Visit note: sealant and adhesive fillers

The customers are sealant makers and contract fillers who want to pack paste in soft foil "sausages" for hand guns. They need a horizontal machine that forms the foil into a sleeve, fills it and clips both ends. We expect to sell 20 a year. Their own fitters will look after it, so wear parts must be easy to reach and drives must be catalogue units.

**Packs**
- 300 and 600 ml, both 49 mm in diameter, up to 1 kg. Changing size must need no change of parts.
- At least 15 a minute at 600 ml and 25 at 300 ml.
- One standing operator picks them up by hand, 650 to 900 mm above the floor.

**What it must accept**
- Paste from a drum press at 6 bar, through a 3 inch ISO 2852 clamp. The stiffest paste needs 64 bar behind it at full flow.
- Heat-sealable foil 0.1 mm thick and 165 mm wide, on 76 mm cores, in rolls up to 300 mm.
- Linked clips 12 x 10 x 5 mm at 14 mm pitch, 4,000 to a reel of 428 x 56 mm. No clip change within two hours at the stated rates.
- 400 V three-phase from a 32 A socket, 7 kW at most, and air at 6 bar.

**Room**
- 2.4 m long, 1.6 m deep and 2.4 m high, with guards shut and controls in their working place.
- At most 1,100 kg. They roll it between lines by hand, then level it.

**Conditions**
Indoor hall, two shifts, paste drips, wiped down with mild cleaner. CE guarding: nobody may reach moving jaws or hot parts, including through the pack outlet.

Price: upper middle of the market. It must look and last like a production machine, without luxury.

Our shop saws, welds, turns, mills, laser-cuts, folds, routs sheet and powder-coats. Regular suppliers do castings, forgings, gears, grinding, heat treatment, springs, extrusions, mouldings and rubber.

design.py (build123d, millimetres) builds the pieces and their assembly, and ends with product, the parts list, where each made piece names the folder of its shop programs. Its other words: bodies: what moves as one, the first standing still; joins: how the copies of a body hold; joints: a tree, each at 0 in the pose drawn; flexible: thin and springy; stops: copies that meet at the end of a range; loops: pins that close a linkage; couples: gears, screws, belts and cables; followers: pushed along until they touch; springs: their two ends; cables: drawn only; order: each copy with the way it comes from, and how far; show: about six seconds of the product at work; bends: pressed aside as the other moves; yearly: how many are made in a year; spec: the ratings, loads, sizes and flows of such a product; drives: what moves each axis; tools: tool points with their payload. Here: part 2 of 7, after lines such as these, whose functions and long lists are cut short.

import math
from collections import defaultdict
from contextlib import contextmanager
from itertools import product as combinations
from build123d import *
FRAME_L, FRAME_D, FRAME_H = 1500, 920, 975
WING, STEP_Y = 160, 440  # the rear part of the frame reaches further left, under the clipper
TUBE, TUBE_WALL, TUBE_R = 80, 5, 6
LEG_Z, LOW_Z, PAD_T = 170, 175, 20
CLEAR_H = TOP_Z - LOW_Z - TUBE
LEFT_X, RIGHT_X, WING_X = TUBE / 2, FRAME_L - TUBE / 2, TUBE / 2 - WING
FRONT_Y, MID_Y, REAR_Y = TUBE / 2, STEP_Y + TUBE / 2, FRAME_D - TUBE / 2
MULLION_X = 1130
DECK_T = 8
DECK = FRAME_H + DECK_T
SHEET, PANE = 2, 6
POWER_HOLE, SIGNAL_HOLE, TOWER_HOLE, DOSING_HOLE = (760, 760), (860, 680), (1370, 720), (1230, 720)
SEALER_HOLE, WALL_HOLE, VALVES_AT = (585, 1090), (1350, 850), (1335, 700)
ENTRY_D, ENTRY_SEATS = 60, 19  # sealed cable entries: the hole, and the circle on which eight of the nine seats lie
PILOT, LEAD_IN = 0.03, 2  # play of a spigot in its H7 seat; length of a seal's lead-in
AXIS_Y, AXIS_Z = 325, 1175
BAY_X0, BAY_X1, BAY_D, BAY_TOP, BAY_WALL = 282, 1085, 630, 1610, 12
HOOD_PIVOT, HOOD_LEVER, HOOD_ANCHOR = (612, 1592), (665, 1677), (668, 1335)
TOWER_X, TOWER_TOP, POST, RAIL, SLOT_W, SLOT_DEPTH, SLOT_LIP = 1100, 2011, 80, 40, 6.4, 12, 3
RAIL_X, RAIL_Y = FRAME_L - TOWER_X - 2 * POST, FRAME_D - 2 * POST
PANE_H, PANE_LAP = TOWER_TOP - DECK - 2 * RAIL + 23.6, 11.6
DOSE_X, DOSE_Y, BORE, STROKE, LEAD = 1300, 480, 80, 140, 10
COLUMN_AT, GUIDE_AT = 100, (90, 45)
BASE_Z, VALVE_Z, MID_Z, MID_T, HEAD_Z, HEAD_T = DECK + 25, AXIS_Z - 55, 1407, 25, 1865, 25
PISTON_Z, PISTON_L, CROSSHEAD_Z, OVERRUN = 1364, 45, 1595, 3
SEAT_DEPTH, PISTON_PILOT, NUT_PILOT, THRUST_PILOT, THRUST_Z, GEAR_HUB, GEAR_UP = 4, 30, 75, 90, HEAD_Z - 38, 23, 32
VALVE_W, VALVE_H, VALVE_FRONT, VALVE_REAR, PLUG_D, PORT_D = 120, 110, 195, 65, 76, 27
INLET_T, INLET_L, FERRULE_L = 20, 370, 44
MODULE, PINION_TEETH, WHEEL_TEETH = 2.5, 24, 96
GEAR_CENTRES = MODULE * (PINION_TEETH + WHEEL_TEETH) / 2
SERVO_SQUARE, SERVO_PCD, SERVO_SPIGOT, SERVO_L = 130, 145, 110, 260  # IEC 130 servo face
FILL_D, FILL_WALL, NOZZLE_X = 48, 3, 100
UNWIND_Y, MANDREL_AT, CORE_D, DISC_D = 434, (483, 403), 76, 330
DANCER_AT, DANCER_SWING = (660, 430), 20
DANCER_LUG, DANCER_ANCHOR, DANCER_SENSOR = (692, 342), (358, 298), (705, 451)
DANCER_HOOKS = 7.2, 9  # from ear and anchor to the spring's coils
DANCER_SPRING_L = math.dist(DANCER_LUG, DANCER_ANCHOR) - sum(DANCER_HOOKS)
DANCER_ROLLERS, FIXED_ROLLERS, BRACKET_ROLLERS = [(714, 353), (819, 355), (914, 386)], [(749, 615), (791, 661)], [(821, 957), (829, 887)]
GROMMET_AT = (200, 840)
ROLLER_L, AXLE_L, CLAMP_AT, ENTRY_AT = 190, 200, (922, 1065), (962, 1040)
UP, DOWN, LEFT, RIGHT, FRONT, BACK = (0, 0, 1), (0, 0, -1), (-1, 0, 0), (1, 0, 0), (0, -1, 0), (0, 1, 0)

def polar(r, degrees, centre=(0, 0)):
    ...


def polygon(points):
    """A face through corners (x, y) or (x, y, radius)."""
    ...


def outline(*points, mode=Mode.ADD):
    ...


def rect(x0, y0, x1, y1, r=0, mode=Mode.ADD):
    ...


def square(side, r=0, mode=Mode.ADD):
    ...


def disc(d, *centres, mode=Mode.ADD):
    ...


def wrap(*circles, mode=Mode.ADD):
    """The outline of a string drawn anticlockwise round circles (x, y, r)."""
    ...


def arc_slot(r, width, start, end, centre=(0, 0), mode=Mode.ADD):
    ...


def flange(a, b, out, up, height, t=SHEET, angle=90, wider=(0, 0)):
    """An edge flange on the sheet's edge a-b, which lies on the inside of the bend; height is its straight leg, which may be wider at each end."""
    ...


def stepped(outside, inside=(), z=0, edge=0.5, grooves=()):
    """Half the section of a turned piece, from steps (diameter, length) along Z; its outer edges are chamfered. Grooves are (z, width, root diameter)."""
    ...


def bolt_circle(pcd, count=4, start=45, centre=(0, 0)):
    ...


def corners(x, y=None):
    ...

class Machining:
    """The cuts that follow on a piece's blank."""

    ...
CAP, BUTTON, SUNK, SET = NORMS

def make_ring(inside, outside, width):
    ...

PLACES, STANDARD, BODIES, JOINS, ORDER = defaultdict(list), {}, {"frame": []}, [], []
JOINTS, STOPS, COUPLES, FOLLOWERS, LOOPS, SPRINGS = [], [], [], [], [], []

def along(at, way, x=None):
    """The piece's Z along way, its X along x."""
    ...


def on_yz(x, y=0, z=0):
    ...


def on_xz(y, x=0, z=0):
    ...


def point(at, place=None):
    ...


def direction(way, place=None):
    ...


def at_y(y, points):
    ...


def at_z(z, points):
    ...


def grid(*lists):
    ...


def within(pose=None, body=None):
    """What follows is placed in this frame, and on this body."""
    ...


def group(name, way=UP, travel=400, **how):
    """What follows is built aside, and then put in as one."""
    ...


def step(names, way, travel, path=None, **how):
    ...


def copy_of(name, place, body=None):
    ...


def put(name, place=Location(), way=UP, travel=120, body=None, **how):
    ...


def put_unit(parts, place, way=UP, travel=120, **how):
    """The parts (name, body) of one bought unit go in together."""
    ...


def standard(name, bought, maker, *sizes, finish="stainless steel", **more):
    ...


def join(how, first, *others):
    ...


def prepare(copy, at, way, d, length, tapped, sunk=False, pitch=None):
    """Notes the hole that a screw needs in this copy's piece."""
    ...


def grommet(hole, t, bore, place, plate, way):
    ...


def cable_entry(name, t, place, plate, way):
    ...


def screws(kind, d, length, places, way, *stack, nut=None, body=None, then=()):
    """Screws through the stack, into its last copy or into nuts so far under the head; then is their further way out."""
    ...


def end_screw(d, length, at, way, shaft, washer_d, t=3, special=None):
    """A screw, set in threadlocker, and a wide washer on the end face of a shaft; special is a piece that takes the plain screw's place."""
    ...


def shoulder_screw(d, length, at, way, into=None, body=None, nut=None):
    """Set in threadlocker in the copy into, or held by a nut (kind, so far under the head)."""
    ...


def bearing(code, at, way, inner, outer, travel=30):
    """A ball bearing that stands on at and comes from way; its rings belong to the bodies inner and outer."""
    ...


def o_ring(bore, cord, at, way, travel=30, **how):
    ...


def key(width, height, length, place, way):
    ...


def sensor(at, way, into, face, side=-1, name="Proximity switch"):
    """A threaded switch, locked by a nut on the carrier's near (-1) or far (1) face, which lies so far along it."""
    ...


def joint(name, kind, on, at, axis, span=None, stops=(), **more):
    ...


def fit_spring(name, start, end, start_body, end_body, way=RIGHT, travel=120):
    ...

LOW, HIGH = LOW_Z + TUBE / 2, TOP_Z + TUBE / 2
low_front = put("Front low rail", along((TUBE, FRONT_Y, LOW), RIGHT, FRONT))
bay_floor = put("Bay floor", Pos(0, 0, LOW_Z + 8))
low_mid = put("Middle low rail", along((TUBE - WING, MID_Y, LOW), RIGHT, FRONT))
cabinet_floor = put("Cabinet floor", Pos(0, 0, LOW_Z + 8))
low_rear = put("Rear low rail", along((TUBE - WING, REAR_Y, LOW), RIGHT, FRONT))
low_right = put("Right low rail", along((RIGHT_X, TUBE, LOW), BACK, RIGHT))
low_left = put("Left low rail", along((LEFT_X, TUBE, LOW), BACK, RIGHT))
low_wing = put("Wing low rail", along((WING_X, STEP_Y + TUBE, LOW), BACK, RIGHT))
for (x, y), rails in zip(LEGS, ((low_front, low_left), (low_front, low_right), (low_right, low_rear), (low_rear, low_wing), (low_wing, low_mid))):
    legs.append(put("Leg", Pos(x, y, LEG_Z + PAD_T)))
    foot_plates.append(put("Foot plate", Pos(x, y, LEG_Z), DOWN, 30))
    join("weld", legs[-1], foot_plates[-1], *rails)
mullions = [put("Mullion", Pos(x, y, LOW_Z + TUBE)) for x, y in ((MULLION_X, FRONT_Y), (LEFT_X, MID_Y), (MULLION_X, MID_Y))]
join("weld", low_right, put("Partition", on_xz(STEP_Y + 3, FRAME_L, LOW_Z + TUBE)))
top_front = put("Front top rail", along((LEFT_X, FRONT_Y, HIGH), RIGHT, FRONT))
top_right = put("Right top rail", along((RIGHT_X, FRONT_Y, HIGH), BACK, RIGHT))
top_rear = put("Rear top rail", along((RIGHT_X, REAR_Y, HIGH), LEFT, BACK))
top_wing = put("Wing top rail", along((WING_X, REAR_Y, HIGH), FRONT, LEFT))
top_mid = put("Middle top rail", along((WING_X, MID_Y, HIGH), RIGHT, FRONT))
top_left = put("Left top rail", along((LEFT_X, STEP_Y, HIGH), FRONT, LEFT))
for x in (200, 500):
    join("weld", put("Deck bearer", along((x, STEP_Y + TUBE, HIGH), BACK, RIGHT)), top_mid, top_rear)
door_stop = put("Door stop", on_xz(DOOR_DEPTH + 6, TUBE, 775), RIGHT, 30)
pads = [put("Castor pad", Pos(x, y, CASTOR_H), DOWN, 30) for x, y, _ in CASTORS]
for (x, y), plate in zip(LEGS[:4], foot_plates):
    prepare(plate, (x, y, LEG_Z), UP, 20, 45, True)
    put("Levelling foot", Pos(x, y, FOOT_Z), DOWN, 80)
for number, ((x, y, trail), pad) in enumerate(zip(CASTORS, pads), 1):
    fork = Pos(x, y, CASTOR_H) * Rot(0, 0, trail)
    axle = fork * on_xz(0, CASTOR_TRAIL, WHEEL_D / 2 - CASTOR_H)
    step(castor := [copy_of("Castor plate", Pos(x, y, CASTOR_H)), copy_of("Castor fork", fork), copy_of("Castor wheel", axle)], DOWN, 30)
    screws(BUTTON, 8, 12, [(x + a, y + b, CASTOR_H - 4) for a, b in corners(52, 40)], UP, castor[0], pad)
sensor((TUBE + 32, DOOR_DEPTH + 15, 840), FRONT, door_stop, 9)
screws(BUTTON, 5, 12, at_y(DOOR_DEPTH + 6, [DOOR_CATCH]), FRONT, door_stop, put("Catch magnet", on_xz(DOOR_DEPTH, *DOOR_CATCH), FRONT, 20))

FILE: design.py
def make_mains_plug():
    with BuildPart() as part:
        with BuildSketch():
            square(76, 8)
        extrude(amount=6)
        revolve(stepped([(48, 22), (64, 54)], [(0, 30), (57, 46)], z=-22, edge=1), Axis.Z)
        with BuildSketch(Plane.XY.offset(8)):
            disc(6, *bolt_circle(30, 5))
        extrude(amount=40)
        Machining(part, "Mains plug").fixing_holes()
    return part.part


def make_air_inlet():
    with BuildPart() as part:
        revolve(stepped([(20, 13), (25, 12), (32, 8), (24, 22)], 12.4, z=-25), Axis.Z)
    return part.part


def make_lock_nut():
    with BuildPart() as part:
        with BuildSketch():
            RegularPolygon(15, 6, major_radius=False)
            disc(25, mode=Mode.SUBTRACT)
        extrude(amount=4)
    return part.part


def make_earth_lug():
    with BuildPart() as part:
        with BuildSketch():
            disc(12)
            rect(-4, 0, 4, 20)
            disc(5.3, mode=Mode.SUBTRACT)
        extrude(amount=2)
    return part.part


ISOLATOR_AT, PLUG_AT, AIR_AT, AIR_UNIT_AT, PANEL_EARTH, COVER_EARTH = (260, 520), (300, 120), (-170, 330), (-80, 330), (120, 130), (250, 330)
EARTH_LUGS = {}


def earth_point(name, place, metal, nut=None):
    """A ring lug under a toothed washer, on bare metal; its tail points along Y. nut is the thickness of a sheet that takes a nut."""
    with within(place):
        put("Earth lug", way=UP, travel=10)
        put(standard("Toothed washer M5", "toothed lock washer DIN 6798 A 5.3", make_ring, 5.3, 10, 0.6, grams=0.3), Pos(0, 0, 2), UP, 10)
        screws(CAP, 5, 10, [(0, 0, 2.6)], DOWN, metal, nut=nut and nut + 2.6)
        EARTH_LUGS[name] = [point((0, 20, 4)), point((0, 45, 6))]


def fit_supplies(panel):
    screws(BUTTON, 5, 16, at_z(6, bolt_circle(85, centre=PLUG_AT)), DOWN, put("Mains plug", Pos(*PLUG_AT), UP, 40), panel, nut=6 + SHEET)
    switch = [put("Isolator handle", Pos(*ISOLATOR_AT), UP, 20), put("Main isolator", Pos(*ISOLATOR_AT), DOWN, 20)]
    screws(BUTTON, 4, 20, [(ISOLATOR_AT[0] + a, ISOLATOR_AT[1] + b, 8) for a, b in corners(24)], DOWN, switch[0], panel, switch[1])
    # The air unit hangs outside, where its knob, gauge and drain are at hand
    screws(BUTTON, 5, 12, [(AIR_UNIT_AT[0], AIR_UNIT_AT[1] + 83 * side, 3) for side in (-1, 1)], DOWN, put("Air unit", Pos(*AIR_UNIT_AT), UP, 20), panel, nut=3 + SHEET)
    put("Air inlet", Pos(*AIR_AT), UP, 40)
    put("Lock nut", Pos(*AIR_AT, -SHEET - 4), DOWN, 30)
    earth_point("panel", along((*PANEL_EARTH, -SHEET), DOWN, RIGHT), panel, nut=SHEET)


def fit_panel(name, x, y, out, holes, low, high, then=()):
    with within(along((x, y, LOW_Z + TUBE), out, Vector(UP).cross(Vector(out)))):
        if name == "Right panel":
            with group("supply panel", UP, 100):
                fit_supplies(panel := put(name))
        else:
            panel = put(name, way=UP, travel=60)
        screws(BUTTON, 5, 8, [(a, SHEET, -20) for a in holes], FRONT, panel, low, then=then)
        screws(BUTTON, 5, 8, [(a, CLEAR_H - SHEET, -20) for a in holes], BACK, panel, high, then=then and [(0, -40, -150), (0, 400, 0)])


fit_panel("Front panel", (MULLION_X + RIGHT_X) / 2, 3, FRONT, (-90, 90), low_front, top_front)
fit_panel("Left panel", 3, (TUBE + STEP_Y) / 2, LEFT, (-130, 130), low_left, top_left)
fit_panel("Step panel", (TUBE - WING) / 2, STEP_Y + 3, FRONT, (-18, 18), low_mid, top_mid)
fit_panel("Wing panel", 3 - WING, (MID_Y + REAR_Y) / 2, LEFT, (-120, 120), low_wing, top_wing)
fit_panel("Right panel", FRAME_L - 3, FRAME_D / 2, RIGHT, (-345, 345), low_right, top_right, [(0, 60, -150), (0, 900, 0)])
earth_point("frame", along((FRAME_L - TUBE, 690, LOW + 10), LEFT, FRONT), low_right)

# ---------------------------------------------------------------- unwind


def make_unwind_wall():
    with BuildPart() as part:
        with BuildSketch():
            rect(84, 200, FRAME_L - 84, 925, 5)
            disc(40, MANDREL_AT, mode=Mode.SUBTRACT)
            disc(20, GROMMET_AT, mode=Mode.SUBTRACT)
            disc(ENTRY_D, WALL_HOLE, mode=Mode.SUBTRACT)
        extrude(amount=6)
        Machining(part, "Unwind wall").fixing_holes()
    return part.part


def make_mandrel_housing():
    with BuildPart() as part:
        revolve(stepped([(90, 70)], [(47, 12), (41, 45.7), (47, 12.3)]), Axis.Z)
        Machining(part, "Mandrel housing").fixing_holes()
    return part.part


def make_mandrel_spacer():
    # Carries the end screw's pull from one inner ring to the other
    with BuildPart() as part:
        revolve(stepped([(31, 46)], 25.1, edge=0.3), Axis.Z)
    return part.part


def make_mandrel_shaft():
    with BuildPart() as part:
        revolve(stepped([(CORE_D, 15), (31, 12), (25, 119)]), Axis.Z)
        cuts = Machining(part, "Mandrel shaft")
        cuts.keyseat(8, 8.5, 105, 137)
        cuts.fixing_holes()
    return part.part


def make_backing_disc():
    with BuildPart() as part:
        with BuildSketch():
            disc(DISC_D)
            disc(20, mode=Mode.SUBTRACT)
        extrude(amount=5)
        Machining(part, "Backing disc").fixing_holes()
    return part.part


def make_mandrel():
    # Takes a 76 mm (3 inch) foil core
    with BuildPart() as part:
        with BuildSketch():
            disc(CORE_D - 1)
            disc(CORE_D - 13, mode=Mode.SUBTRACT)
        extrude(amount=115)
        Machining(part, "Mandrel").fixing_holes()
    return part.part


def make_core_plunger():
    # Three rows of them reach out to 78 and grip the core
    with BuildPart() as part:
        revolve(stepped([(6, 14), (3, 1.5)], z=-14, edge=0.4), Axis.Z)
    return part.part


def make_mandrel_cap():
    with BuildPart() as part:
        revolve(stepped([(CORE_D - 13.4, 4), (CORE_D - 1, 6)], z=-4, edge=1), Axis.Z)
        Machining(part, "Mandrel cap").fixing_holes()
    return part.part


def make_unwind_brake_stator():
    with BuildPart() as part:
        revolve(stepped([(100, 50)], 38.4, edge=2), Axis.Z)
        Machining(part, "Unwind brake stator").fixing_holes()
    return part.part


def make_unwind_brake_rotor():
    with BuildPart() as part:
        revolve(stepped([(31, 1), (38, 49)], 25.02, edge=0), Axis.Z)
        cuts = Machining(part, "Unwind brake rotor")
        cuts.keyway(8.04, 15.8)
    return part.part


def make_dancer_arm():
    with BuildPart() as part:
        with BuildSketch():
            wrap((*DANCER_AT, 22), (*DANCER_ROLLERS[0], 16), (*DANCER_ROLLERS[1], 17), (*DANCER_ROLLERS[2], 18))
            wrap((*DANCER_LUG, 9), (*DANCER_ROLLERS[0], 9))  # the spring's ear keeps the coils clear of the arm as it swings
            arc_slot(90, 8, -5 - DANCER_SWING, -5, DANCER_AT, mode=Mode.SUBTRACT)
        extrude(amount=8)
        cuts = Machining(part, "Dancer arm")
        cuts.hole(16, 8.2, (*DANCER_AT, 8), fit=True)
        cuts.hole(5, 8.2, (*DANCER_LUG, 8))
        cuts.fixing_holes()
    return part.part


def make_dancer_spring():
    # Lies behind the backing disc. With the arm's weight it holds the web at 12 to 14 N
    with BuildPart() as part:
        revolve(stepped([(18, DANCER_SPRING_L)], 13.6, edge=0), Axis.Z)
    return part.part


def make_dancer_sensor():
    # The rising arm covers it by degrees
    with BuildPart() as part:
        revolve(stepped([(12, 35), (10, 15)], z=-35), Axis.Z)
    return part.part


def make_dancer_bush():
    with BuildPart() as part:
        revolve(stepped([(24, 6), (16.05, 9.8)], 12.06, edge=0.3), Axis.Z)
    return part.part


def make_idler_roller():
    with BuildPart() as part:
        revolve(stepped([(30, ROLLER_L)], [(24, 6), (20, ROLLER_L - 12), (24, 6)], edge=0.4), Axis.Z)
    return part.part


def make_guide_roller():
    with BuildPart() as part:
        revolve(stepped([(38, ROLLER_L)], [(24, 6), (20, ROLLER_L - 12), (24, 6)], edge=0.4), Axis.Z)
    return part.part


def make_roller_axle():
    with BuildPart() as part:
        with BuildSketch():
            disc(12)
        extrude(amount=AXLE_L)
        Machining(part, "Roller axle").fixing_holes()
    return part.part


def make_roller_spacer():
    with BuildPart() as part:
        revolve(stepped([(15.5, 4.6)], 12.1, edge=0), Axis.Z)
    return part.part


def fit_roller(name, x, z, y, carrier):
    """A roller on two bearings and a dead axle that starts at y and points to the front."""
    body = f"roller {len(PLACES['Roller axle']) + 1}"
    with within(on_xz(y, x, z), carrier):
        with group(body, FRONT if name == "Idler roller" else DOWN, 60):
            put(name, Pos(0, 0, 5), body=body)
            bearing("6901", (0, 0, 11), DOWN, carrier, body)
            bearing("6901", (0, 0, ROLLER_L - 1), UP, carrier, body)
            axle = put("Roller axle", way=UP, travel=AXLE_L)
            put("Roller spacer", way=DOWN, travel=10)
            put("Roller spacer", Pos(0, 0, AXLE_L - 4.6), UP, 10)
        joint(body, "hinge", carrier, (0, 0, AXLE_L / 2), UP)
    return axle


wall = put("Unwind wall", on_xz(STEP_Y), UP, 800)
screws(BUTTON, 5, 12, at_y(UNWIND_Y, grid((130, 400, 560, 700, 1000, 1330), (912,))), BACK, wall, top_mid)
screws(BUTTON, 5, 12, at_y(UNWIND_Y, grid((130, 400, 560, 1000), (230,))), BACK, wall, low_mid, then=[(0, 0, 80), (0, -500, 0)])
grommet(20, 6, 6, on_xz(STEP_Y, *GROMMET_AT), wall, FRONT)
cable_entry("Wall", 6, on_xz(STEP_Y, *WALL_HOLE), wall, FRONT)
VALVES = on_xz(UNWIND_Y, *VALVES_AT)
with within(VALVES):
    screws(CAP, 5, 10, [(0, 63 * side, 3) for side in (-1, 1)], DOWN, put("Valve bank", way=UP, travel=20), wall)
for x, z in FIXED_ROLLERS:
    axle = fit_roller("Idler roller", x, z, UNWIND_Y, "frame")
    screws(BUTTON, 6, 20, [(x, STEP_Y, z)], FRONT, wall, axle)
    end_screw(6, 12, (x, UNWIND_Y - AXLE_L, z), BACK, axle, 18, 1.6)
with within(body="dancer"), group("dancer", FRONT, 40):
    dancer = put("Dancer arm", on_xz(UNWIND_Y - 6))
    join("press", dancer, put("Dancer bush", on_xz(UNWIND_Y, *DANCER_AT), BACK, 20))
    for x, z in DANCER_ROLLERS:
        axle = fit_roller("Idler roller", x, z, UNWIND_Y - 14, "dancer")
        screws(SUNK, 6, 20, [(x, UNWIND_Y - 6, z)], FRONT, dancer, axle)
        end_screw(6, 12, (x, UNWIND_Y - 14 - AXLE_L, z), BACK, axle, 18, 1.6)
shoulder_screw(12, 16, (DANCER_AT[0], UNWIND_Y - 16, DANCER_AT[1]), BACK, wall, nut=("Thin nut", 22))
dancer_stop = shoulder_screw(8, 20, *at_y(UNWIND_Y - 20, [polar(90, -5, DANCER_AT)]), BACK, wall)
joint("dancer", "hinge", "frame", (DANCER_AT[0], UNWIND_Y - 10, DANCER_AT[1]), FRONT, (0, DANCER_SWING), [(dancer, dancer_stop)] * 2, holds_by="load")
sensor(*at_y(UNWIND_Y + 31, [DANCER_SENSOR]), FRONT, wall, 25, name="Dancer sensor")
shoulder_screw(8, 12, *at_y(UNWIND_Y - 12, [DANCER_ANCHOR]), BACK, wall)
lug, anchor = (Vector(at) for at in at_y(UNWIND_Y - 10, [DANCER_LUG, DANCER_ANCHOR]))
fit_spring("Dancer spring", lug + (anchor - lug).normalized() * DANCER_HOOKS[0], anchor - (anchor - lug).normalized() * DANCER_HOOKS[1], "dancer", "frame", FRONT, 40)
with within(along((MANDREL_AT[0], STEP_Y, MANDREL_AT[1]), BACK, RIGHT)):
    with group("mandrel bearings", UP, 40):
        housing = put("Mandrel housing")
        bearing("6005", (0, 0, 12), DOWN, "unwind", "frame")
        put("Mandrel spacer", Pos(0, 0, 12), UP, 60, "unwind")
        bearing("6005", (0, 0, 58), UP, "unwind", "frame")
    screws(SUNK, 6, 20, at_z(-6, bolt_circle(70)), UP, wall, housing)
    with within(body="unwind"):
        shaft = put("Mandrel shaft", Pos(0, 0, -27), DOWN, 130)
        key(8, 7, 32, Pos(8.5, 0, 78), RIGHT)
    brake = put_unit([("Unwind brake stator", "frame"), ("Unwind brake rotor", "unwind")], Pos(0, 0, 70), UP, 55)
    screws(CAP, 6, 70, at_z(120, bolt_circle(70, start=0)), DOWN, brake[0], housing)
    with within(body="unwind"):
        end_screw(8, 16, (0, 0, 120), DOWN, shaft, 36)
        stack = [put("Backing disc", Pos(0, 0, -32), DOWN, 20), put("Mandrel", Pos(0, 0, -147), DOWN, 20), put("Mandrel cap", along((0, 0, -147), DOWN, RIGHT), DOWN, 20)]
        screws(CAP, 6, 140, at_z(-153, bolt_circle(52, 6, 0)), UP, stack[2], stack[0], shaft)
        for angle, z in grid((30, 150, 270), range(-130, -40, 25)):
            at, out = (*polar(CORE_D / 2 - 0.5, angle), z), Vector(*polar(1, angle))
            prepare(stack[1], at, -out, 6, 14, True)
            put("Core plunger", along(at, out), out, 16)
    joint("unwind", "hinge", "frame", (0, 0, 0), UP)

# ---------------------------------------------------------------- controls, in the rear of the base


def make_backplate():
    with BuildPart() as part:
        with BuildSketch():
            rect(-390, 200, 390, 950, 5)
        extrude(amount=5)
        Machining(part, "Backplate").fixing_holes()
    return part.part


def control_case(width, height, depth):
    """A drive or filter with a mounting ear above and below."""
    with BuildSketch() as ears:
        rect(-width / 2, -height / 2 - 15, width / 2, height / 2 + 15, 3)
    with BuildSketch() as case:
        rect(-width / 2, -height / 2, width / 2, height / 2, 2)
    with BuildSketch(Plane.XY.offset(depth)) as plugs:
        for y in (-height / 4, height / 4):
            rect(-width / 4, y - height / 8, width / 4, y + height / 8)
    extrude(ears.sketch, 3)
    extrude(case.sketch, depth)
    extrude(plugs.sketch, 12)


def rail_module(width, height, depth):
    """A module that clips on a 35 mm top-hat rail (EN 60715)."""
    with BuildSketch(Plane.YZ.offset(-width / 2)) as section:
        outline((-height / 2, 3), (height / 2, 3), (height / 2, depth - 20), (23, depth - 20), (23, depth), (-23, depth), (-23, depth - 20), (-height / 2, depth - 20))
        outline((-15, 3), (15, 3), (15, 6.5), (17.5, 6.5), (17.5, 7.5), (-17.5, 7.5), (-17.5, 6.5), (-15, 6.5), mode=Mode.SUBTRACT)
    extrude(section.sketch, width)


def make_servo_drive():
    with BuildPart() as part:
        control_case(100, 230, 200)
        Machining(part, "Servo drive").fixing_holes()
    return part.part


def make_feed_drive():
    with BuildPart() as part:
        control_case(55, 160, 140)
        Machining(part, "Feed drive").fixing_holes()
    return part.part


def make_mains_filter():
    with BuildPart() as part:
        control_case(60, 230, 85)
        Machining(part, "Mains filter").fixing_holes()
    return part.part


def make_valve_bank():
    with BuildPart() as part:
        control_case(150, 110, 70)
        Machining(part, "Valve bank").fixing_holes()
    return part.part


def make_air_unit():
    with BuildPart() as part:
        control_case(70, 150, 80)
        Machining(part, "Air unit").fixing_holes()
    return part.part


def make_breakers():
    with BuildPart() as part:
        rail_module(144, 85, 75)
    return part.part


def make_contactor():
    with BuildPart() as part:
        rail_module(45, 85, 100)
    return part.part


def make_power_supply():
    with BuildPart() as part:
        rail_module(60, 125, 120)
    return part.part


def make_controller():
    with BuildPart() as part:
        rail_module(170, 100, 80)
    return part.part


def make_safety_relay():
    with BuildPart() as part:
        rail_module(45, 100, 115)
    return part.part


def make_heater_relay():
    with BuildPart() as part:
        rail_module(23, 90, 100)
    return part.part


def make_brake_amplifier():
    with BuildPart() as part:
        rail_module(23, 90, 100)
    return part.part


def make_terminals():
    with BuildPart() as part:
        rail_module(90, 60, 55)
    return part.part


def make_earth_bar():
    with BuildPart() as part:
        with BuildSketch():
            rect(-60, -6, 60, 6)
        extrude(amount=10)
        Machining(part, "Earth bar").fixing_holes()
    return part.part


def make_mounting_rail():
    with BuildPart() as part:
        with BuildSketch(Plane.YZ):
            outline((-13.5, 0), (13.5, 0), (13.5, 6.5), (17.5, 6.5), (17.5, 7.5), (12.5, 7.5), (12.5, 1), (-12.5, 1), (-12.5, 7.5), (-17.5, 7.5), (-17.5, 6.5), (-13.5, 6.5))
        extrude(amount=375, both=True)
        Machining(part, "Mounting rail").fixing_holes()
    return part.part


CABINET = along((1010, STEP_Y + TUBE + 5, 0), BACK, LEFT)
CASES = {"Dosing drive": ("Servo drive", -230, 720, 230, 200), "Clipper drive": ("Servo drive", 290, 720, 230, 200), "Feed drive": ("Feed drive", 180, 720, 160, 140), "Filter": ("Mains filter", -340, 720, 230, 85)}
MODULES = {"Terminals": (-295, 60, 55), "Breakers": (-172, 85, 75), "Contactor": (-50, 85, 100), "Power supply": (38, 125, 120), "Safety relay": (98, 100, 115), "Controller": (212, 100, 80), "Heater relay": (315, 90, 100), "Brake amplifier": (345, 90, 100)}
MODULE_Z, EARTH_BAR_AT = 430, (-290, 280)
with within(CABINET):
    with group("controls", path=[(0, 0, 15), (0, 800, 0)]):
        backplate = put("Backplate", Pos(0, 0, -5))
        for name, x, z, height, _ in CASES.values():
            screws(CAP, 5, 10, at_z(3, grid((x,), (z - height / 2 - 8, z + height / 2 + 8))), DOWN, put(name, Pos(x, z), UP, 20), backplate)
        screws(CAP, 5, 20, at_z(10, grid((EARTH_BAR_AT[0] - 53, EARTH_BAR_AT[0] + 53), EARTH_BAR_AT[1:])), DOWN, put("Earth bar", Pos(*EARTH_BAR_AT), UP, 20), backplate)
        rail = put("Mounting rail", Pos(0, MODULE_Z), UP, 20)
        screws(BUTTON, 5, 8, at_z(1, grid((-330, 0, 330), (MODULE_Z,))), DOWN, rail, backplate)
        for name, x in [(name, x + shift) for name, (x, _, _) in MODULES.items() for shift in ((-24, 24) if name == "Contactor" else (0,))]:
            join("clamp", rail, put(name, Pos(x, MODULE_Z), RIGHT, 450 - x))  # each slides on from the end of the rail
    screws(BUTTON, 5, 12, at_z(0, grid((-360, 0, 360), (HIGH,))), DOWN, backplate, top_mid)
    screws(BUTTON, 5, 12, at_z(0, grid((-360, 360), (LOW + 15,))), DOWN, backplate, low_mid, then=[(0, 80, 0), (0, 0, 500)])


# ---------------------------------------------------------------- deck, bay walls and tower posts


def make_deck():
    with BuildPart() as part:
        with BuildSketch():
            outline((2, 2, 4), (FRAME_L - 2, 2, 4), (FRAME_L - 2, FRAME_D - 2, 4), (2 - WING, FRAME_D - 2, 4), (2 - WING, STEP_Y + 2, 4), (2, STEP_Y + 2, 4))
            outline((717, 255, 4), (788, 255, 4), (788, 209, 4), (1067, 209, 4), (1067, 438, 4), (788, 438, 4), (788, 402, 4), (717, 402, 4), mode=Mode.SUBTRACT)
            disc(ENTRY_D, POWER_HOLE, SIGNAL_HOLE, TOWER_HOLE, DOSING_HOLE, mode=Mode.SUBTRACT)
        extrude(amount=DECK_T)
        Machining(part, "Deck").fixing_holes()
    return part.part


def bay_wall():
    """The side wall follows the shut hood, with a lug behind for the gas spring."""
    y, z = HOOD_ANCHOR
    outline((2, DECK), (BAY_D, DECK), (BAY_D, z - 40, 8), (y + 18, z - 18, 10), (y + 18, z + 18, 10), (BAY_D, z + 40, 8), (BAY_D, BAY_TOP, 8), (150, BAY_TOP, 12), (2, 1466, 12))


def make_left_wall():
    # The former goes in through its window
    with BuildPart() as part:
        with BuildSketch():
            bay_wall()
            rect(AXIS_Y - 170, 1052, AXIS_Y + 170, 1282, 10, mode=Mode.SUBTRACT)
        extrude(amount=BAY_WALL)
        Machining(part, "Left wall").fixing_holes()
    return part.part


def make_right_wall():
    with BuildPart() as part:
        with BuildSketch():
            bay_wall()
            disc(FILL_D + 10, (AXIS_Y, AXIS_Z), mode=Mode.SUBTRACT)
        extrude(amount=BAY_WALL)
        Machining(part, "Right wall").fixing_holes()
    return part.part


def make_back_wall():
    with BuildPart() as part:
        with BuildSketch():
            outline((BAY_X0 + 4, DECK), (BAY_X1 - 4, DECK), (BAY_X1 - 4, 1490), (BAY_X1 - 32, 1490, 4), (BAY_X1 - 32, 1595, 4), (BAY_X0 + 32, 1595, 4), (BAY_X0 + 32, 1490, 4), (BAY_X0 + 4, 1490))
            disc(44, SEALER_HOLE, mode=Mode.SUBTRACT)
        extrude(amount=SHEET)
        flange((BAY_X0 + 4, DECK, SHEET), (BAY_X0 + 4, 1490, SHEET), LEFT, UP, 22)
        flange((BAY_X1 - 4, DECK, SHEET), (BAY_X1 - 4, 1490, SHEET), RIGHT, UP, 22)
        Machining(part, "Back wall").fixing_holes()
    return part.part


def t_slots(half, places, mode=Mode.ADD):
    """T-slots at (angle of the face, place along it)."""
    side = [(half + 1, SLOT_W / 2), (half - SLOT_LIP, SLOT_W / 2), (half - SLOT_LIP, 8), (half - 8, 8), (half - SLOT_DEPTH, 4)]
    for angle, offset in places:
        add(Rot(0, 0, angle) * Pos(0, offset) * polygon(side + [(x, -y) for x, y in side[::-1]]), mode=mode)


def rail_section():
    square(RAIL, 2)
    t_slots(RAIL / 2, [(0, 0), (90, 0), (270, 0)], Mode.SUBTRACT)
    disc(5, mode=Mode.SUBTRACT)


def make_tower_post():
    # Slotted on its two inner faces; the cross holes admit the key to the rails' screws
    with BuildPart() as part:
        with BuildSketch():
            square(POST, 3)
            t_slots(POST / 2, grid((0, 90), (-20, 20)), mode=Mode.SUBTRACT)
            disc(8.5, mode=Mode.SUBTRACT)
            rect(-36, -36, -9, -9, 2, mode=Mode.SUBTRACT)
            rect(-36, -5, -9, 24, 2, mode=Mode.SUBTRACT)
            rect(-5, -36, 24, -9, 2, mode=Mode.SUBTRACT)
            rect(8, 8, 25, 25, 2, mode=Mode.SUBTRACT)
        extrude(amount=TOWER_TOP - DECK)
        cuts = Machining(part, "Tower post")
        for z in (RAIL / 2, TOWER_TOP - DECK - RAIL / 2):
            cuts.hole(7, POST - SLOT_DEPTH + 1, (-POST / 2, -20, z), way=RIGHT)
            cuts.hole(7, POST - SLOT_DEPTH + 1, (-20, -POST / 2, z), way=BACK)
        cuts.hole(16, 22, (POST / 2, 17, 93), way=LEFT)  # pendant cable
        cuts.fixing_holes()
    return part.part


def make_short_rail():
    with BuildPart() as part:
        with BuildSketch():
            rail_section()
        extrude(amount=RAIL_X)
        Machining(part, "Short rail").fixing_holes()
    return part.part


def make_long_rail():
    with BuildPart() as part:
        with BuildSketch():
            rail_section()
        extrude(amount=RAIL_Y)
        Machining(part, "Long rail").fixing_holes()
    return part.part


def make_service_rail():
    # Tapped for the right pane
    with BuildPart() as part:
        with BuildSketch():
            rail_section()
        extrude(amount=RAIL_Y)
        Machining(part, "Service rail").fixing_holes()
    return part.part


def make_front_pane():
    with BuildPart() as part:
        with BuildSketch():
            rect(-PANE_LAP, 0, RAIL_X + PANE_LAP, PANE_H)
        extrude(amount=PANE)
    return part.part


def make_rear_pane():
    # The inlet pipe passes through it
    with BuildPart() as part:
        with BuildSketch():
            rect(-PANE_LAP, 0, RAIL_X + PANE_LAP, PANE_H)
            disc(106, (RAIL_X / 2, AXIS_Z - PANE_Z), mode=Mode.SUBTRACT)
        extrude(amount=PANE)
    return part.part


def make_right_pane():
    # Screwed on from outside, so that it comes off for work on the dosing unit
    with BuildPart() as part:
        with BuildSketch():
            rect(POST - 20, DECK + 4, FRAME_D - POST + 20, TOWER_TOP - 4, 4)
        extrude(amount=PANE)
        Machining(part, "Right pane").fixing_holes()
    return part.part


def make_left_pane():
    with BuildPart() as part:
        with BuildSketch():
            rect(-PANE_LAP, 0, RAIL_Y + PANE_LAP, PANE_H)
            disc(FILL_D + 8, (FRAME_D - POST - AXIS_Y, AXIS_Z - PANE_Z), mode=Mode.SUBTRACT)
        extrude(amount=PANE)
    return part.part


def make_roof_pane():
    with BuildPart() as part:
        with BuildSketch():
            rect(-RAIL_X / 2 - RAIL - PANE_LAP, -RAIL_Y / 2 + 1, RAIL_X / 2 + RAIL + PANE_LAP, RAIL_Y / 2 - 1)
            rect(-RAIL_X / 2 + 1, -RAIL_Y / 2 - RAIL - PANE_LAP, RAIL_X / 2 - 1, RAIL_Y / 2 + RAIL + PANE_LAP)
        extrude(amount=PANE)
        fillet([e for e in part.edges().filter_by(Axis.Z) if abs(e.center().X) < RAIL_X / 2 and abs(e.center().Y) < RAIL_Y / 2], 3.2)
    return part.part


def make_post_cap():
    with BuildPart() as part:
        with BuildSketch():
            square(POST, 3)
        extrude(amount=5)
        with BuildSketch():
            rect(-36, -36, -9, -9, 2)
        extrude(amount=-8)
    return part.part


PANE_Z = DECK + RAIL - SLOT_DEPTH
POSTS = [Pos(x, y, DECK) * Rot(0, 0, 90 * k) for k, (x, y) in enumerate(((TOWER_X + POST / 2, POST / 2), (FRAME_L - POST / 2, POST / 2), (FRAME_L - POST / 2, FRAME_D - POST / 2), (TOWER_X + POST / 2, FRAME_D - POST / 2)))]
with group("deck", UP, 100):
    deck = put("Deck", Pos(0, 0, FRAME_H))
    left_wall, right_wall = put("Left wall", on_yz(BAY_X0 - BAY_WALL)), put("Right wall", on_yz(BAY_X1))
    for side, x in ((left_wall, BAY_X0 - BAY_WALL / 2), (right_wall, BAY_X1 + BAY_WALL / 2)):
        screws(SUNK, 6, 20, grid((x,), (110, 400, 590), (FRAME_H,)), UP, deck, side)
    posts = [put("Tower post", place) for place in POSTS]
    for post, place in zip(posts, POSTS):
        screws(SUNK, 10, 35, [point((0, 0, -DECK_T), place)], UP, deck, post)
    for hole in (POWER_HOLE, SIGNAL_HOLE, TOWER_HOLE, DOSING_HOLE):
        cable_entry("Deck", DECK_T, Pos(*hole, FRAME_H), deck, UP)
    earth_point("deck", along((1300, 790, FRAME_H), DOWN, RIGHT), deck)
screws(SUNK, 5, 25, at_z(DECK, grid((80, 220, 1240, 1360), (FRONT_Y + 20,))), DOWN, deck, top_front)
screws(SUNK, 5, 25, at_z(DECK, grid((-90, 100, 400, 700, 1000, 1300), (REAR_Y - 20,))), DOWN, deck, top_rear)
screws(SUNK, 5, 25, at_z(DECK, grid((-90, 150, 400, 1160), (MID_Y,))), DOWN, deck, top_mid)
back_wall = put("Back wall", on_xz(BAY_D), BACK, 60)
grommet(44, SHEET, 36, on_xz(BAY_D, *SEALER_HOLE), back_wall, BACK)
screws(BUTTON, 5, 12, grid((BAY_X0 + SHEET,), (BAY_D - 17,), (1040, 1380)), LEFT, back_wall, left_wall)
screws(BUTTON, 5, 12, grid((BAY_X1 - SHEET,), (BAY_D - 17,), (1040, 1380)), RIGHT, back_wall, right_wall)

# ---------------------------------------------------------------- dosing unit, built about its own axis


def make_dosing_base():
    with BuildPart() as part:
        with BuildSketch():
            square(2 * COLUMN_AT + 60, 20)
        extrude(amount=BASE_Z - DECK)
        cuts = Machining(part, "Dosing base")
        cuts.hole(18, 11, *at_z(0, bolt_circle(70)), way=UP, through=False)
        cuts.fixing_holes()
    return part.part


def make_valve_pedestal():
    with BuildPart() as part:
        revolve(stepped([(114, VALVE_Z - BASE_Z)], 94), Axis.Z)
    return part.part

def make_valve_block():
    # Plug bore along X, passages to inlet, cylinder and filling tube
    with BuildPart() as part:
        with BuildSketch():
            rect(-VALVE_W / 2, -VALVE_FRONT, VALVE_W / 2, VALVE_REAR)
        extrude(amount=VALVE_H)
        cuts = Machining(part, "Valve block")
        cuts.hole(96, 10, (0, 0, VALVE_H), fit=True, through=False)
        cuts.hole(PORT_D, VALVE_H / 2, (0, 0, VALVE_H), through=False)
        cuts.hole(PORT_D, VALVE_REAR + 50, (0, VALVE_REAR, VALVE_H / 2), way=FRONT, through=False)
        cuts.hole(PORT_D, VALVE_FRONT - 45, (0, -VALVE_FRONT, VALVE_H / 2), way=BACK, through=False)
        cuts.hole(PORT_D, VALVE_W / 2, (-VALVE_W / 2, AXIS_Y - DOSE_Y, VALVE_H / 2), way=RIGHT, through=False)
        cuts.hole(40, 41, (-VALVE_W / 2, AXIS_Y - DOSE_Y, VALVE_H / 2), way=RIGHT, fit=True, through=False)
        cuts.hole(FILL_D + 0.2, 22.5, (-VALVE_W / 2, AXIS_Y - DOSE_Y, VALVE_H / 2), way=RIGHT, through=False)
        cuts.hole(PLUG_D, VALVE_W + 0.2, (-VALVE_W / 2, 0, VALVE_H / 2), way=RIGHT, fit=True)
        cuts.hole(46, 2.4, (0, VALVE_REAR, VALVE_H / 2), way=FRONT, through=False)
        cuts.hole(46, 2.4, (0, -VALVE_FRONT, VALVE_H / 2), way=BACK, through=False)
        cuts.lead_in(96, (0, 0, VALVE_H), DOWN)
        cuts.lead_in(40, (22.5 - VALVE_W / 2, AXIS_Y - DOSE_Y, VALVE_H / 2), RIGHT)
        cuts.lead_in(PLUG_D, (-VALVE_W / 2, 0, VALVE_H / 2), RIGHT)
        cuts.lead_in(PLUG_D, (VALVE_W / 2, 0, VALVE_H / 2), LEFT)
        cuts.fixing_holes()
    return part.part


def make_valve_plug():
    # Its L passage joins the cylinder to the tube or to the inlet; the tube shuts at 41 degrees and the inlet opens at 48
    with BuildPart() as part:
        revolve(stepped([(20, 12), (PLUG_D - 0.05, VALVE_W - 0.2), (20, 44)], z=-VALVE_W / 2 - 11.9, grooves=[(-47, 4, PLUG_D - 4.8), (43, 4, PLUG_D - 4.8)]), Axis.Z)
        cuts = Machining(part, "Valve plug")
        cuts.hole(PORT_D, PLUG_D / 2 + 15, (PLUG_D / 2, 0, 0), way=LEFT, through=False)
        cuts.hole(PORT_D - 1, PLUG_D / 2, (0, PLUG_D / 2, 0), way=FRONT, through=False)
        cuts.keyseat(6, 6.5, 76, 101)
    return part.part


def make_valve_cover():
    with BuildPart() as part:
        with BuildSketch():
            square(92, 8)
            disc(22, mode=Mode.SUBTRACT)
        extrude(amount=10)
        Machining(part, "Valve cover").fixing_holes()
    return part.part


def make_port_cover():
    # Shuts the cleaning port, and carries the pressure sensor
    with BuildPart() as part:
        with BuildSketch():
            square(76, 8)
        extrude(amount=10)
        Machining(part, "Port cover").fixing_holes()
    return part.part


def make_pressure_sensor():
    # Stops the piston at 70 bar; its nose reaches through the cleaning port to the flowing paste
    with BuildPart() as part:
        revolve(stepped([(20, 36), (27, 12), (22, 50)], z=-36), Axis.Z)
    return part.part


def make_bursting_disc():
    # Guards the inlet's clamp and hose against a stroke into a shut supply, and vents down on the deck
    with BuildPart() as part:
        revolve(stepped([(10, 10), (16, 18)], [(0, 12), (6, 16)], z=-10), Axis.Z)
    return part.part


def make_inlet_flange():
    with BuildPart() as part:
        with BuildSketch():
            square(76, 8)
            disc(PORT_D + 2, mode=Mode.SUBTRACT)
        extrude(amount=INLET_T)
        cuts = Machining(part, "Inlet flange")
        cuts.hole(6, 25, (0, 38, INLET_T / 2), way=FRONT)
        cuts.fixing_holes()
    return part.part


def make_inlet_pipe():
    with BuildPart() as part:
        with BuildSketch():
            disc(42)
            disc(32, mode=Mode.SUBTRACT)
        extrude(amount=INLET_L)
    return part.part


def make_inlet_ferrule():
    # Clamp ferrule ISO 2852 for 76.1 tube: 91 outside, a rim of 2.85 with a back of 20 degrees, the gasket's groove on 83.5, bore 72.9
    rim = FERRULE_L - 2.85
    back = rim - (91 - 76.1) / 2 * math.tan(math.radians(20))
    with BuildPart() as part:
        revolve(Plane.XZ * polygon([(16, 0), (21, 0), (21, 8), (76.1 / 2, 28), (76.1 / 2, back), (91 / 2, rim), (91 / 2, FERRULE_L), (72.9 / 2, FERRULE_L), (72.9 / 2, 32), (16, 8)]), Axis.Z)
        Machining(part, "Inlet ferrule").bead(83.5, 3, FERRULE_L)
    return part.part


def make_valve_actuator():
    with BuildPart() as part:
        with BuildSketch():
            square(110, 10)
        extrude(amount=80)
        with BuildSketch():
            disc(34.4)
        extrude(amount=40, mode=Mode.SUBTRACT)
        Machining(part, "Valve actuator").fixing_holes()
    return part.part


def make_valve_actuator_hub():
    with BuildPart() as part:
        revolve(stepped([(34, 39)], 20.02, z=0.5), Axis.Z)
        cuts = Machining(part, "Valve actuator hub")
        cuts.keyway(6.04, 12.8)
    return part.part


def make_dosing_cylinder():
    # Bore honed
    with BuildPart() as part:
        revolve(stepped([(95.95, 10), (110, MID_Z - VALVE_Z - VALVE_H), (95.9, MID_T)], BORE, edge=1, grooves=[(3.5, 4, 91.2)]), Axis.Z)
    return part.part


def make_tie_column():
    with BuildPart() as part:
        revolve(stepped([(40, MID_Z - BASE_Z)]), Axis.Z)
        Machining(part, "Tie column").fixing_holes()
    return part.part


def make_middle_plate():
    with BuildPart() as part:
        with BuildSketch():
            square(2 * COLUMN_AT + 60, 20)
        extrude(amount=MID_T)
        cuts = Machining(part, "Middle plate")
        cuts.hole(96, MID_T + 0.2, (0, 0, MID_T), fit=True)
        cuts.hole(30, SEAT_DEPTH, *at_z(MID_T, corners(*GUIDE_AT)), fit=True, through=False)
        cuts.fixing_holes()
    return part.part


def make_guide_column():
    # Each end stands in a bored seat
    with BuildPart() as part:
        with BuildSketch():
            disc(30)
        extrude(amount=HEAD_Z - MID_Z - MID_T + 2 * SEAT_DEPTH)
        Machining(part, "Guide column").fixing_holes()
    return part.part


def make_piston():
    with BuildPart() as part:
        revolve(stepped([(BORE - 0.3, PISTON_L), (PISTON_PILOT - PILOT, SEAT_DEPTH)], edge=1, grooves=[(6, 6, BORE - 8.6), (17.5, 10, BORE - 5), (33, 6, BORE - 8.6)]), Axis.Z)
        Machining(part, "Piston").fixing_holes()
    return part.part


def make_guide_ring():
    # Keeps the piston off the bore
    with BuildPart() as part:
        revolve(stepped([(BORE - 0.04, 9.7)], BORE - 5, edge=0), Axis.Z)
    return part.part


def make_ram():
    # Hollow, to pass over the ball screw
    with BuildPart() as part:
        length = CROSSHEAD_Z - PISTON_Z - PISTON_L
        revolve(stepped([(70, length - 15), (110, 15), (NUT_PILOT - PILOT, 6)], [(PISTON_PILOT, SEAT_DEPTH + 1), (0, 19 - SEAT_DEPTH), (54, length - 14)]), Axis.Z)
        Machining(part, "Ram").fixing_holes()
    return part.part


def make_crosshead():
    # Keeps the ball nut from turning
    with BuildPart() as part:
        with BuildSketch():
            rect(-GUIDE_AT[0] - 33, -GUIDE_AT[1] - 33, GUIDE_AT[0] + 33, GUIDE_AT[1] + 33, 30)
        extrude(amount=15)
        cuts = Machining(part, "Crosshead")
        cuts.hole(36, 15.2, *at_z(15, corners(*GUIDE_AT)), fit=True)
        cuts.hole(NUT_PILOT, 15.2, (0, 0, 15), fit=True)
        cuts.fixing_holes()
    return part.part


def make_guide_bush():
    with BuildPart() as part:
        revolve(stepped([(36.05, 15)], 30.06, edge=0.3), Axis.Z)  # s6 outside; the bore as pressed in
    return part.part


def make_stop_collar():
    with BuildPart() as part:
        revolve(stepped([(45, 13)], 30), Axis.Z)
    return part.part


def make_ball_nut():
    with BuildPart() as part:
        revolve(stepped([(NUT_PILOT - PILOT, 7), (110, 16), (75, 74)], 50.2, z=-7), Axis.Z)
        Machining(part, "Ball nut").fixing_holes()
    return part.part


def make_ball_screw():
    with BuildPart() as part:
        revolve(stepped([(50, 382), (35, 89)], z=-382), Axis.Z)
        cuts = Machining(part, "Ball screw")
        cuts.keyseat(10, 12.5, 48, 95)
        cuts.fixing_holes()
    return part.part


def make_thrust_housing():
    with BuildPart() as part:
        revolve(stepped([(120, 52 - SEAT_DEPTH), (THRUST_PILOT - PILOT, SEAT_DEPTH)], [(68, 10), (80, 42)]), Axis.Z)
        Machining(part, "Thrust housing").fixing_holes()
    return part.part


def make_head_plate():
    with BuildPart() as part:
        with BuildSketch():
            gear_case()
            disc(64, mode=Mode.SUBTRACT)
            disc(70, (0, -GEAR_CENTRES), mode=Mode.SUBTRACT)
        extrude(amount=HEAD_T)
        cuts = Machining(part, "Head plate")
        cuts.hole(SERVO_SPIGOT + 0.05, 5, (0, -GEAR_CENTRES, 0), way=UP, through=False)
        cuts.hole(THRUST_PILOT, SEAT_DEPTH, (0, 0, 0), way=UP, fit=True, through=False)
        cuts.hole(30, SEAT_DEPTH, *at_z(0, corners(*GUIDE_AT)), way=UP, fit=True, through=False)
        cuts.fixing_holes()
    return part.part


def make_gear_spacer():
    with BuildPart() as part:
        revolve(stepped([(46, GEAR_UP - GEAR_HUB - SEAT_DEPTH)], 35.05), Axis.Z)
    return part.part


def make_screw_gear():
    # Its long hub takes a key that bears over 30, at 35 MPa
    with BuildPart() as part:
        revolve(stepped([(60, GEAR_HUB), (MODULE * (WHEEL_TEETH + 2), 20)], 35.02, z=-GEAR_HUB), Axis.Z)
        cuts = Machining(part, "Screw gear")
        cuts.keyway(10.04, 20.8)
        cuts.teeth(WHEEL_TEETH)
    return part.part


def make_motor_pinion():
    with BuildPart() as part:
        revolve(stepped([(MODULE * (PINION_TEETH + 2), 24)], 24.02), Axis.Z)
        cuts = Machining(part, "Motor pinion")
        cuts.keyway(8.04, 15.3)
        cuts.teeth(PINION_TEETH)
    return part.part


def make_gear_case():
    with BuildPart() as part:
        with BuildSketch():
            gear_case()
            wrap((0, 0, 126), (0, -GEAR_CENTRES, 42), mode=Mode.SUBTRACT)
        extrude(amount=20)
        Machining(part, "Gear case").fixing_holes()
    return part.part


def make_gear_lid():
    with BuildPart() as part:
        with BuildSketch():
            gear_case()
        extrude(amount=5)
        Machining(part, "Gear lid").fixing_holes()
    return part.part


def make_servo_stator():
    # The face is at z = 0
    with BuildPart() as part:
        with BuildSketch():
            square(SERVO_SQUARE, 10)
        extrude(amount=-14)
        with BuildSketch():
            outline(*((x * a, y * b) for k, (a, b) in enumerate(corners(1)) for x, y in ((63, 24), (24, 63))[::1 if k % 2 == 0 else -1]))
        extrude(amount=-200)
        revolve(stepped([(100, SERVO_L - 200), (120, 200), (SERVO_SPIGOT, 4)], [(0, 80), (70.4, 160), (30.4, SERVO_L - 236)], z=-SERVO_L, edge=2), Axis.Z)
        with BuildSketch(Plane.XY.offset(-180)):
            disc(70.4)
        extrude(amount=160, mode=Mode.SUBTRACT)
        with BuildSketch(Plane.XY.offset(-22)):
            disc(30.4)
        extrude(amount=30, mode=Mode.SUBTRACT)
        for z in (-150, -230):
            with BuildSketch(Plane.YZ.offset(45)):  # power and encoder sockets
                disc(28, (0, z))
            extrude(amount=45)
        Machining(part, "Servo stator").fixing_holes()
    return part.part


def make_servo_rotor():
    with BuildPart() as part:
        revolve(stepped([(70, 159.6), (30, 52.2), (24, 23.5)], z=-179.8), Axis.Z)
        with BuildSketch(Plane.YZ.offset(11)):
            rect(-4, 33, 4, 55, 4)
        extrude(amount=4)
        Machining(part, "Servo rotor").fixing_holes()
    return part.part


def make_switch_bar():
    # Carries the stroke's limit switches
    with BuildPart() as part:
        with BuildSketch():
            outline((-20, 0), (20, 0), (20, 195, 6), (-20, 195, 6))
        extrude(amount=12)
        Machining(part, "Switch bar").fixing_holes()
    return part.part


def gear_case():
    wrap((0, 0, 140), (-68, -GEAR_CENTRES - 52, 20), (68, -GEAR_CENTRES - 52, 20))


LID_SCREWS = [polar(133, a) for a in (20, 90, 160)] + [(x, -GEAR_CENTRES - 58) for x in (-72, 72)]
with within(Pos(DOSE_X, DOSE_Y)):
    with group("dosing unit", UP, 1100):
        base = put("Dosing base", Pos(0, 0, DECK))
        put("Valve pedestal", Pos(0, 0, BASE_Z))
        block = put("Valve block", Pos(0, 0, VALVE_Z))
        screws(CAP, 10, 140, at_z(DECK + 11, bolt_circle(70)), UP, base, block)
        with within(along((0, 0, AXIS_Z), RIGHT, UP)):
            with within(body="valve"):
                with group("plug", UP, 140):
                    valve_plug = [put("Valve plug"), o_ring(PLUG_D - 5, 3, (0, 0, 45), UP, 70)]
                o_ring(PLUG_D - 5, 3, (0, 0, -45), DOWN, 55, aside={copy: direction((0, 0, -22)) for copy in valve_plug})  # so that no ring passes a port
            covers = [put("Valve cover", Pos(0, 0, VALVE_W / 2), UP, 60), put("Valve cover", Pos(0, 0, -VALVE_W / 2 - 10), DOWN, 30)]
            screws(CAP, 8, 25, at_z(-VALVE_W / 2 - 10, corners(36)), UP, covers[1], block)
            with within(body="valve"):
                key(6, 6, 25, Pos(6.5, 0, 76), RIGHT)
            valve_drive = put_unit([("Valve actuator", "frame"), ("Valve actuator hub", "valve")], Pos(0, 0, VALVE_W / 2 + 10), UP, 50)
            screws(CAP, 8, 100, at_z(VALVE_W / 2 + 90, corners(36)), DOWN, valve_drive[0], covers[0], block)
            joint("valve", "hinge", "frame", (0, 0, 0), DOWN, (0, 90))
        with within(along((0, -VALVE_FRONT, AXIS_Z), FRONT, RIGHT)):
            o_ring(40, 3, (0, 0, -1.2), UP)
            screws(CAP, 8, 25, at_z(10, corners(27)), DOWN, port_cover := put("Port cover", way=UP, travel=20), block)
            prepare(port_cover, (0, 0, 10), DOWN, 20, 12, True, pitch=1.5)
            put("Pressure sensor", Pos(0, 0, 10), UP, 40)
        with group("cylinder", UP, 30):
            put("Dosing cylinder", Pos(0, 0, VALVE_Z + VALVE_H - 10))
            o_ring(91, 3, (0, 0, VALVE_Z + VALVE_H - 4.5), DOWN)
        columns = [put("Tie column", Pos(x, y, BASE_Z)) for x, y in corners(COLUMN_AT)]
        for column, (x, y) in zip(columns, corners(COLUMN_AT)):
            screws(SUNK, 12, 50, [(x, y, DECK)], UP, base, column)
        with group("guides", UP, 50):
            middle = put("Middle plate", Pos(0, 0, MID_Z))
            guides = [put("Guide column", Pos(x, y, MID_Z + MID_T - SEAT_DEPTH)) for x, y in corners(*GUIDE_AT)]
            for guide, (x, y) in zip(guides, corners(*GUIDE_AT)):
                screws(SUNK, 12, 50, [(x, y, MID_Z)], UP, middle, guide)
            bar = put("Switch bar", on_xz(GUIDE_AT[1] + 59, 0, MID_Z + MID_T))
            screws(CAP, 6, 40, grid((-10, 10), (GUIDE_AT[1] + 53,), (MID_Z,)), UP, middle, bar)
        for column, (x, y) in zip(columns, corners(COLUMN_AT)):
            screws(SUNK, 12, 50, [(x, y, MID_Z + MID_T)], DOWN, middle, column)
        low_stops = [put("Stop collar", Pos(x, y, CROSSHEAD_Z - STROKE - OVERRUN - 13), UP, 440) for x, y in corners(*GUIDE_AT)[::2]]
        with within(body="dosing"), group("piston", UP, 520):
            piston = put("Piston", Pos(0, 0, PISTON_Z))
            o_ring(71, 5, (0, 0, PISTON_Z + 9), DOWN)
            o_ring(71, 5, (0, 0, PISTON_Z + 36), UP)
            put("Guide ring", Pos(0, 0, PISTON_Z + 17.65), in_place="wound")
            ram = put("Ram", Pos(0, 0, PISTON_Z + PISTON_L))
            screws(CAP, 10, 45, [(0, 0, PISTON_Z + PISTON_L + 20)], DOWN, ram, piston, then=[(0, 0, 170)])  # set in threadlocker
            crosshead = put("Crosshead", Pos(0, 0, CROSSHEAD_Z))
            join("press", crosshead, *(put("Guide bush", Pos(x, y, CROSSHEAD_Z), UP, 20) for x, y in corners(*GUIDE_AT)))
            step(ball_screw := [copy_of("Ball nut", Pos(0, 0, CROSSHEAD_Z + 15)), copy_of("Ball screw", Pos(0, 0, THRUST_Z), "ball screw")], UP, 180)
            screws(CAP, 10, 45, at_z(CROSSHEAD_Z + 31, bolt_circle(93, 6, 0)), DOWN, ball_screw[0], crosshead, ram)
        high_stops = [put("Stop collar", Pos(x, y, CROSSHEAD_Z + 15 + OVERRUN), UP, 280) for x, y in corners(*GUIDE_AT)[::2]]
        for guide, *collars in zip(guides[::2], low_stops, high_stops):
            join("clamp", guide, *collars)
        for z in (CROSSHEAD_Z + 15 + OVERRUN, CROSSHEAD_Z - STROKE - OVERRUN):  # they trip just past the stroke, before the collars
            sensor((0, GUIDE_AT[1] + 71, z), FRONT, bar, 12)
        thrust = put("Thrust housing", Pos(0, 0, THRUST_Z - 10))
        bearing("7307", (0, 0, THRUST_Z), UP, "ball screw", "frame", 120)
        bearing("7307", (0, 0, THRUST_Z + 21), UP, "ball screw", "frame", 100)
        with within(body="ball screw"):
            put("Gear spacer", Pos(0, 0, HEAD_Z + SEAT_DEPTH), UP, 70)
            key(10, 8, 40, Pos(12.5, 0, THRUST_Z + 48), RIGHT)
        head = put("Head plate", Pos(0, 0, HEAD_Z))
        for guide, (x, y) in zip(guides, corners(*GUIDE_AT)):
            screws(SUNK, 12, 50, [(x, y, HEAD_Z + HEAD_T)], DOWN, head, guide)
        screws(SUNK, 8, 40, at_z(HEAD_Z + HEAD_T, bolt_circle(100)), DOWN, head, thrust)
        step(dosing_motor := [copy_of("Servo stator", Pos(0, -GEAR_CENTRES, HEAD_Z) * Rot(0, 0, 180)), copy_of("Servo rotor", Pos(0, -GEAR_CENTRES, HEAD_Z) * Rot(0, 0, 180 / PINION_TEETH), "dosing rotor")], DOWN, 70)
        for at in at_z(HEAD_Z - 14, bolt_circle(SERVO_PCD, centre=(0, -GEAR_CENTRES))):
            screws(CAP, 8, 25, [at], UP, dosing_motor[0], head, then=[(math.copysign(200, at[0]), 0, 0)])
        with within(body="dosing rotor"):
            pinion = put("Motor pinion", Pos(0, -GEAR_CENTRES, HEAD_Z + GEAR_UP) * Rot(0, 0, 180 / PINION_TEETH), UP, 40)
            end_screw(8, 16, (0, -GEAR_CENTRES, HEAD_Z + GEAR_UP + 24), DOWN, dosing_motor[1], 36)
        with within(body="ball screw"):
            gear = put("Screw gear", Pos(0, 0, HEAD_Z + GEAR_UP), UP, 60)
            end_screw(12, 25, (0, 0, HEAD_Z + GEAR_UP + 20), DOWN, ball_screw[1], 46, 5, special="End screw")
        cases = [put("Gear case", Pos(0, 0, HEAD_Z + HEAD_T + z)) for z in (0, 20)]
        screws(CAP, 6, 70, at_z(HEAD_Z + HEAD_T + 45, LID_SCREWS), DOWN, put("Gear lid", Pos(0, 0, HEAD_Z + HEAD_T + 40)), *cases, head)
    for side in (-1, 1):
        screws(CAP, 8, 35, at_z(BASE_Z, grid((-50, 50), (115 * side,))), DOWN, base, deck, then=[(0, 500 * side, 0)])
    with within(along((0, VALVE_REAR, AXIS_Z), BACK, RIGHT)):
        o_ring(40, 3, (0, 0, -1.2), UP)
    joint("dosing", "slide", "frame", (0, 0, CROSSHEAD_Z), UP, (-STROKE - OVERRUN, OVERRUN), [(crosshead, low_stops[0]), (crosshead, high_stops[0])])
    joint("ball screw", "hinge", "frame", (0, 0, THRUST_Z + 21), UP)
    joint("dosing rotor", "hinge", "frame", (0, -GEAR_CENTRES, HEAD_Z), UP)
COUPLES.append({"follows": "ball screw", "drive": "dosing", "ratio": -360 / LEAD, "between": ball_screw[::-1], "unit": True})
COUPLES.append({"follows": "dosing rotor", "drive": "ball screw", "ratio": -WHEEL_TEETH / PINION_TEETH, "between": [pinion, gear]})

# ---------------------------------------------------------------- tower glazing
# Each rail has a button screw in either end, whose head slides down the post's T-slot.
SIDES = [("Short rail", "Front pane", RAIL_X, (TOWER_X + POST, RAIL / 2), RIGHT, BACK), ("Service rail", "Right pane", RAIL_Y, (FRAME_L - RAIL / 2, POST), BACK, LEFT),
         ("Short rail", "Rear pane", RAIL_X, (FRAME_L - POST, FRAME_D - RAIL / 2), LEFT, FRONT), ("Long rail", "Left pane", RAIL_Y, (TOWER_X + RAIL / 2, FRAME_D - POST), FRONT, RIGHT)]


def fit_rail(name, length, start, run, inward, z):
    with within(along((*start, z), run, inward)):
        rail = put(name, way=LEFT, travel=30)
        screws(BUTTON, 6, 20, [(0, 0, -SLOT_LIP)], UP, rail)
        screws(BUTTON, 6, 20, [(0, 0, length + SLOT_LIP)], DOWN, rail)
    return rail


low_rails, top_rails = {}, {}
for name, pane, length, start, run, inward in SIDES:
    with group(f"rail under the {pane.lower()}", UP, TOWER_TOP - DECK + 10):
        low_rails[name] = fit_rail(name, length, start, run, inward, DECK + RAIL / 2)
    if name != "Service rail":
        put(pane, along((*start, PANE_Z), -Vector(inward), run) * Pos(0, 0, -PANE / 2), UP, PANE_H + 50)
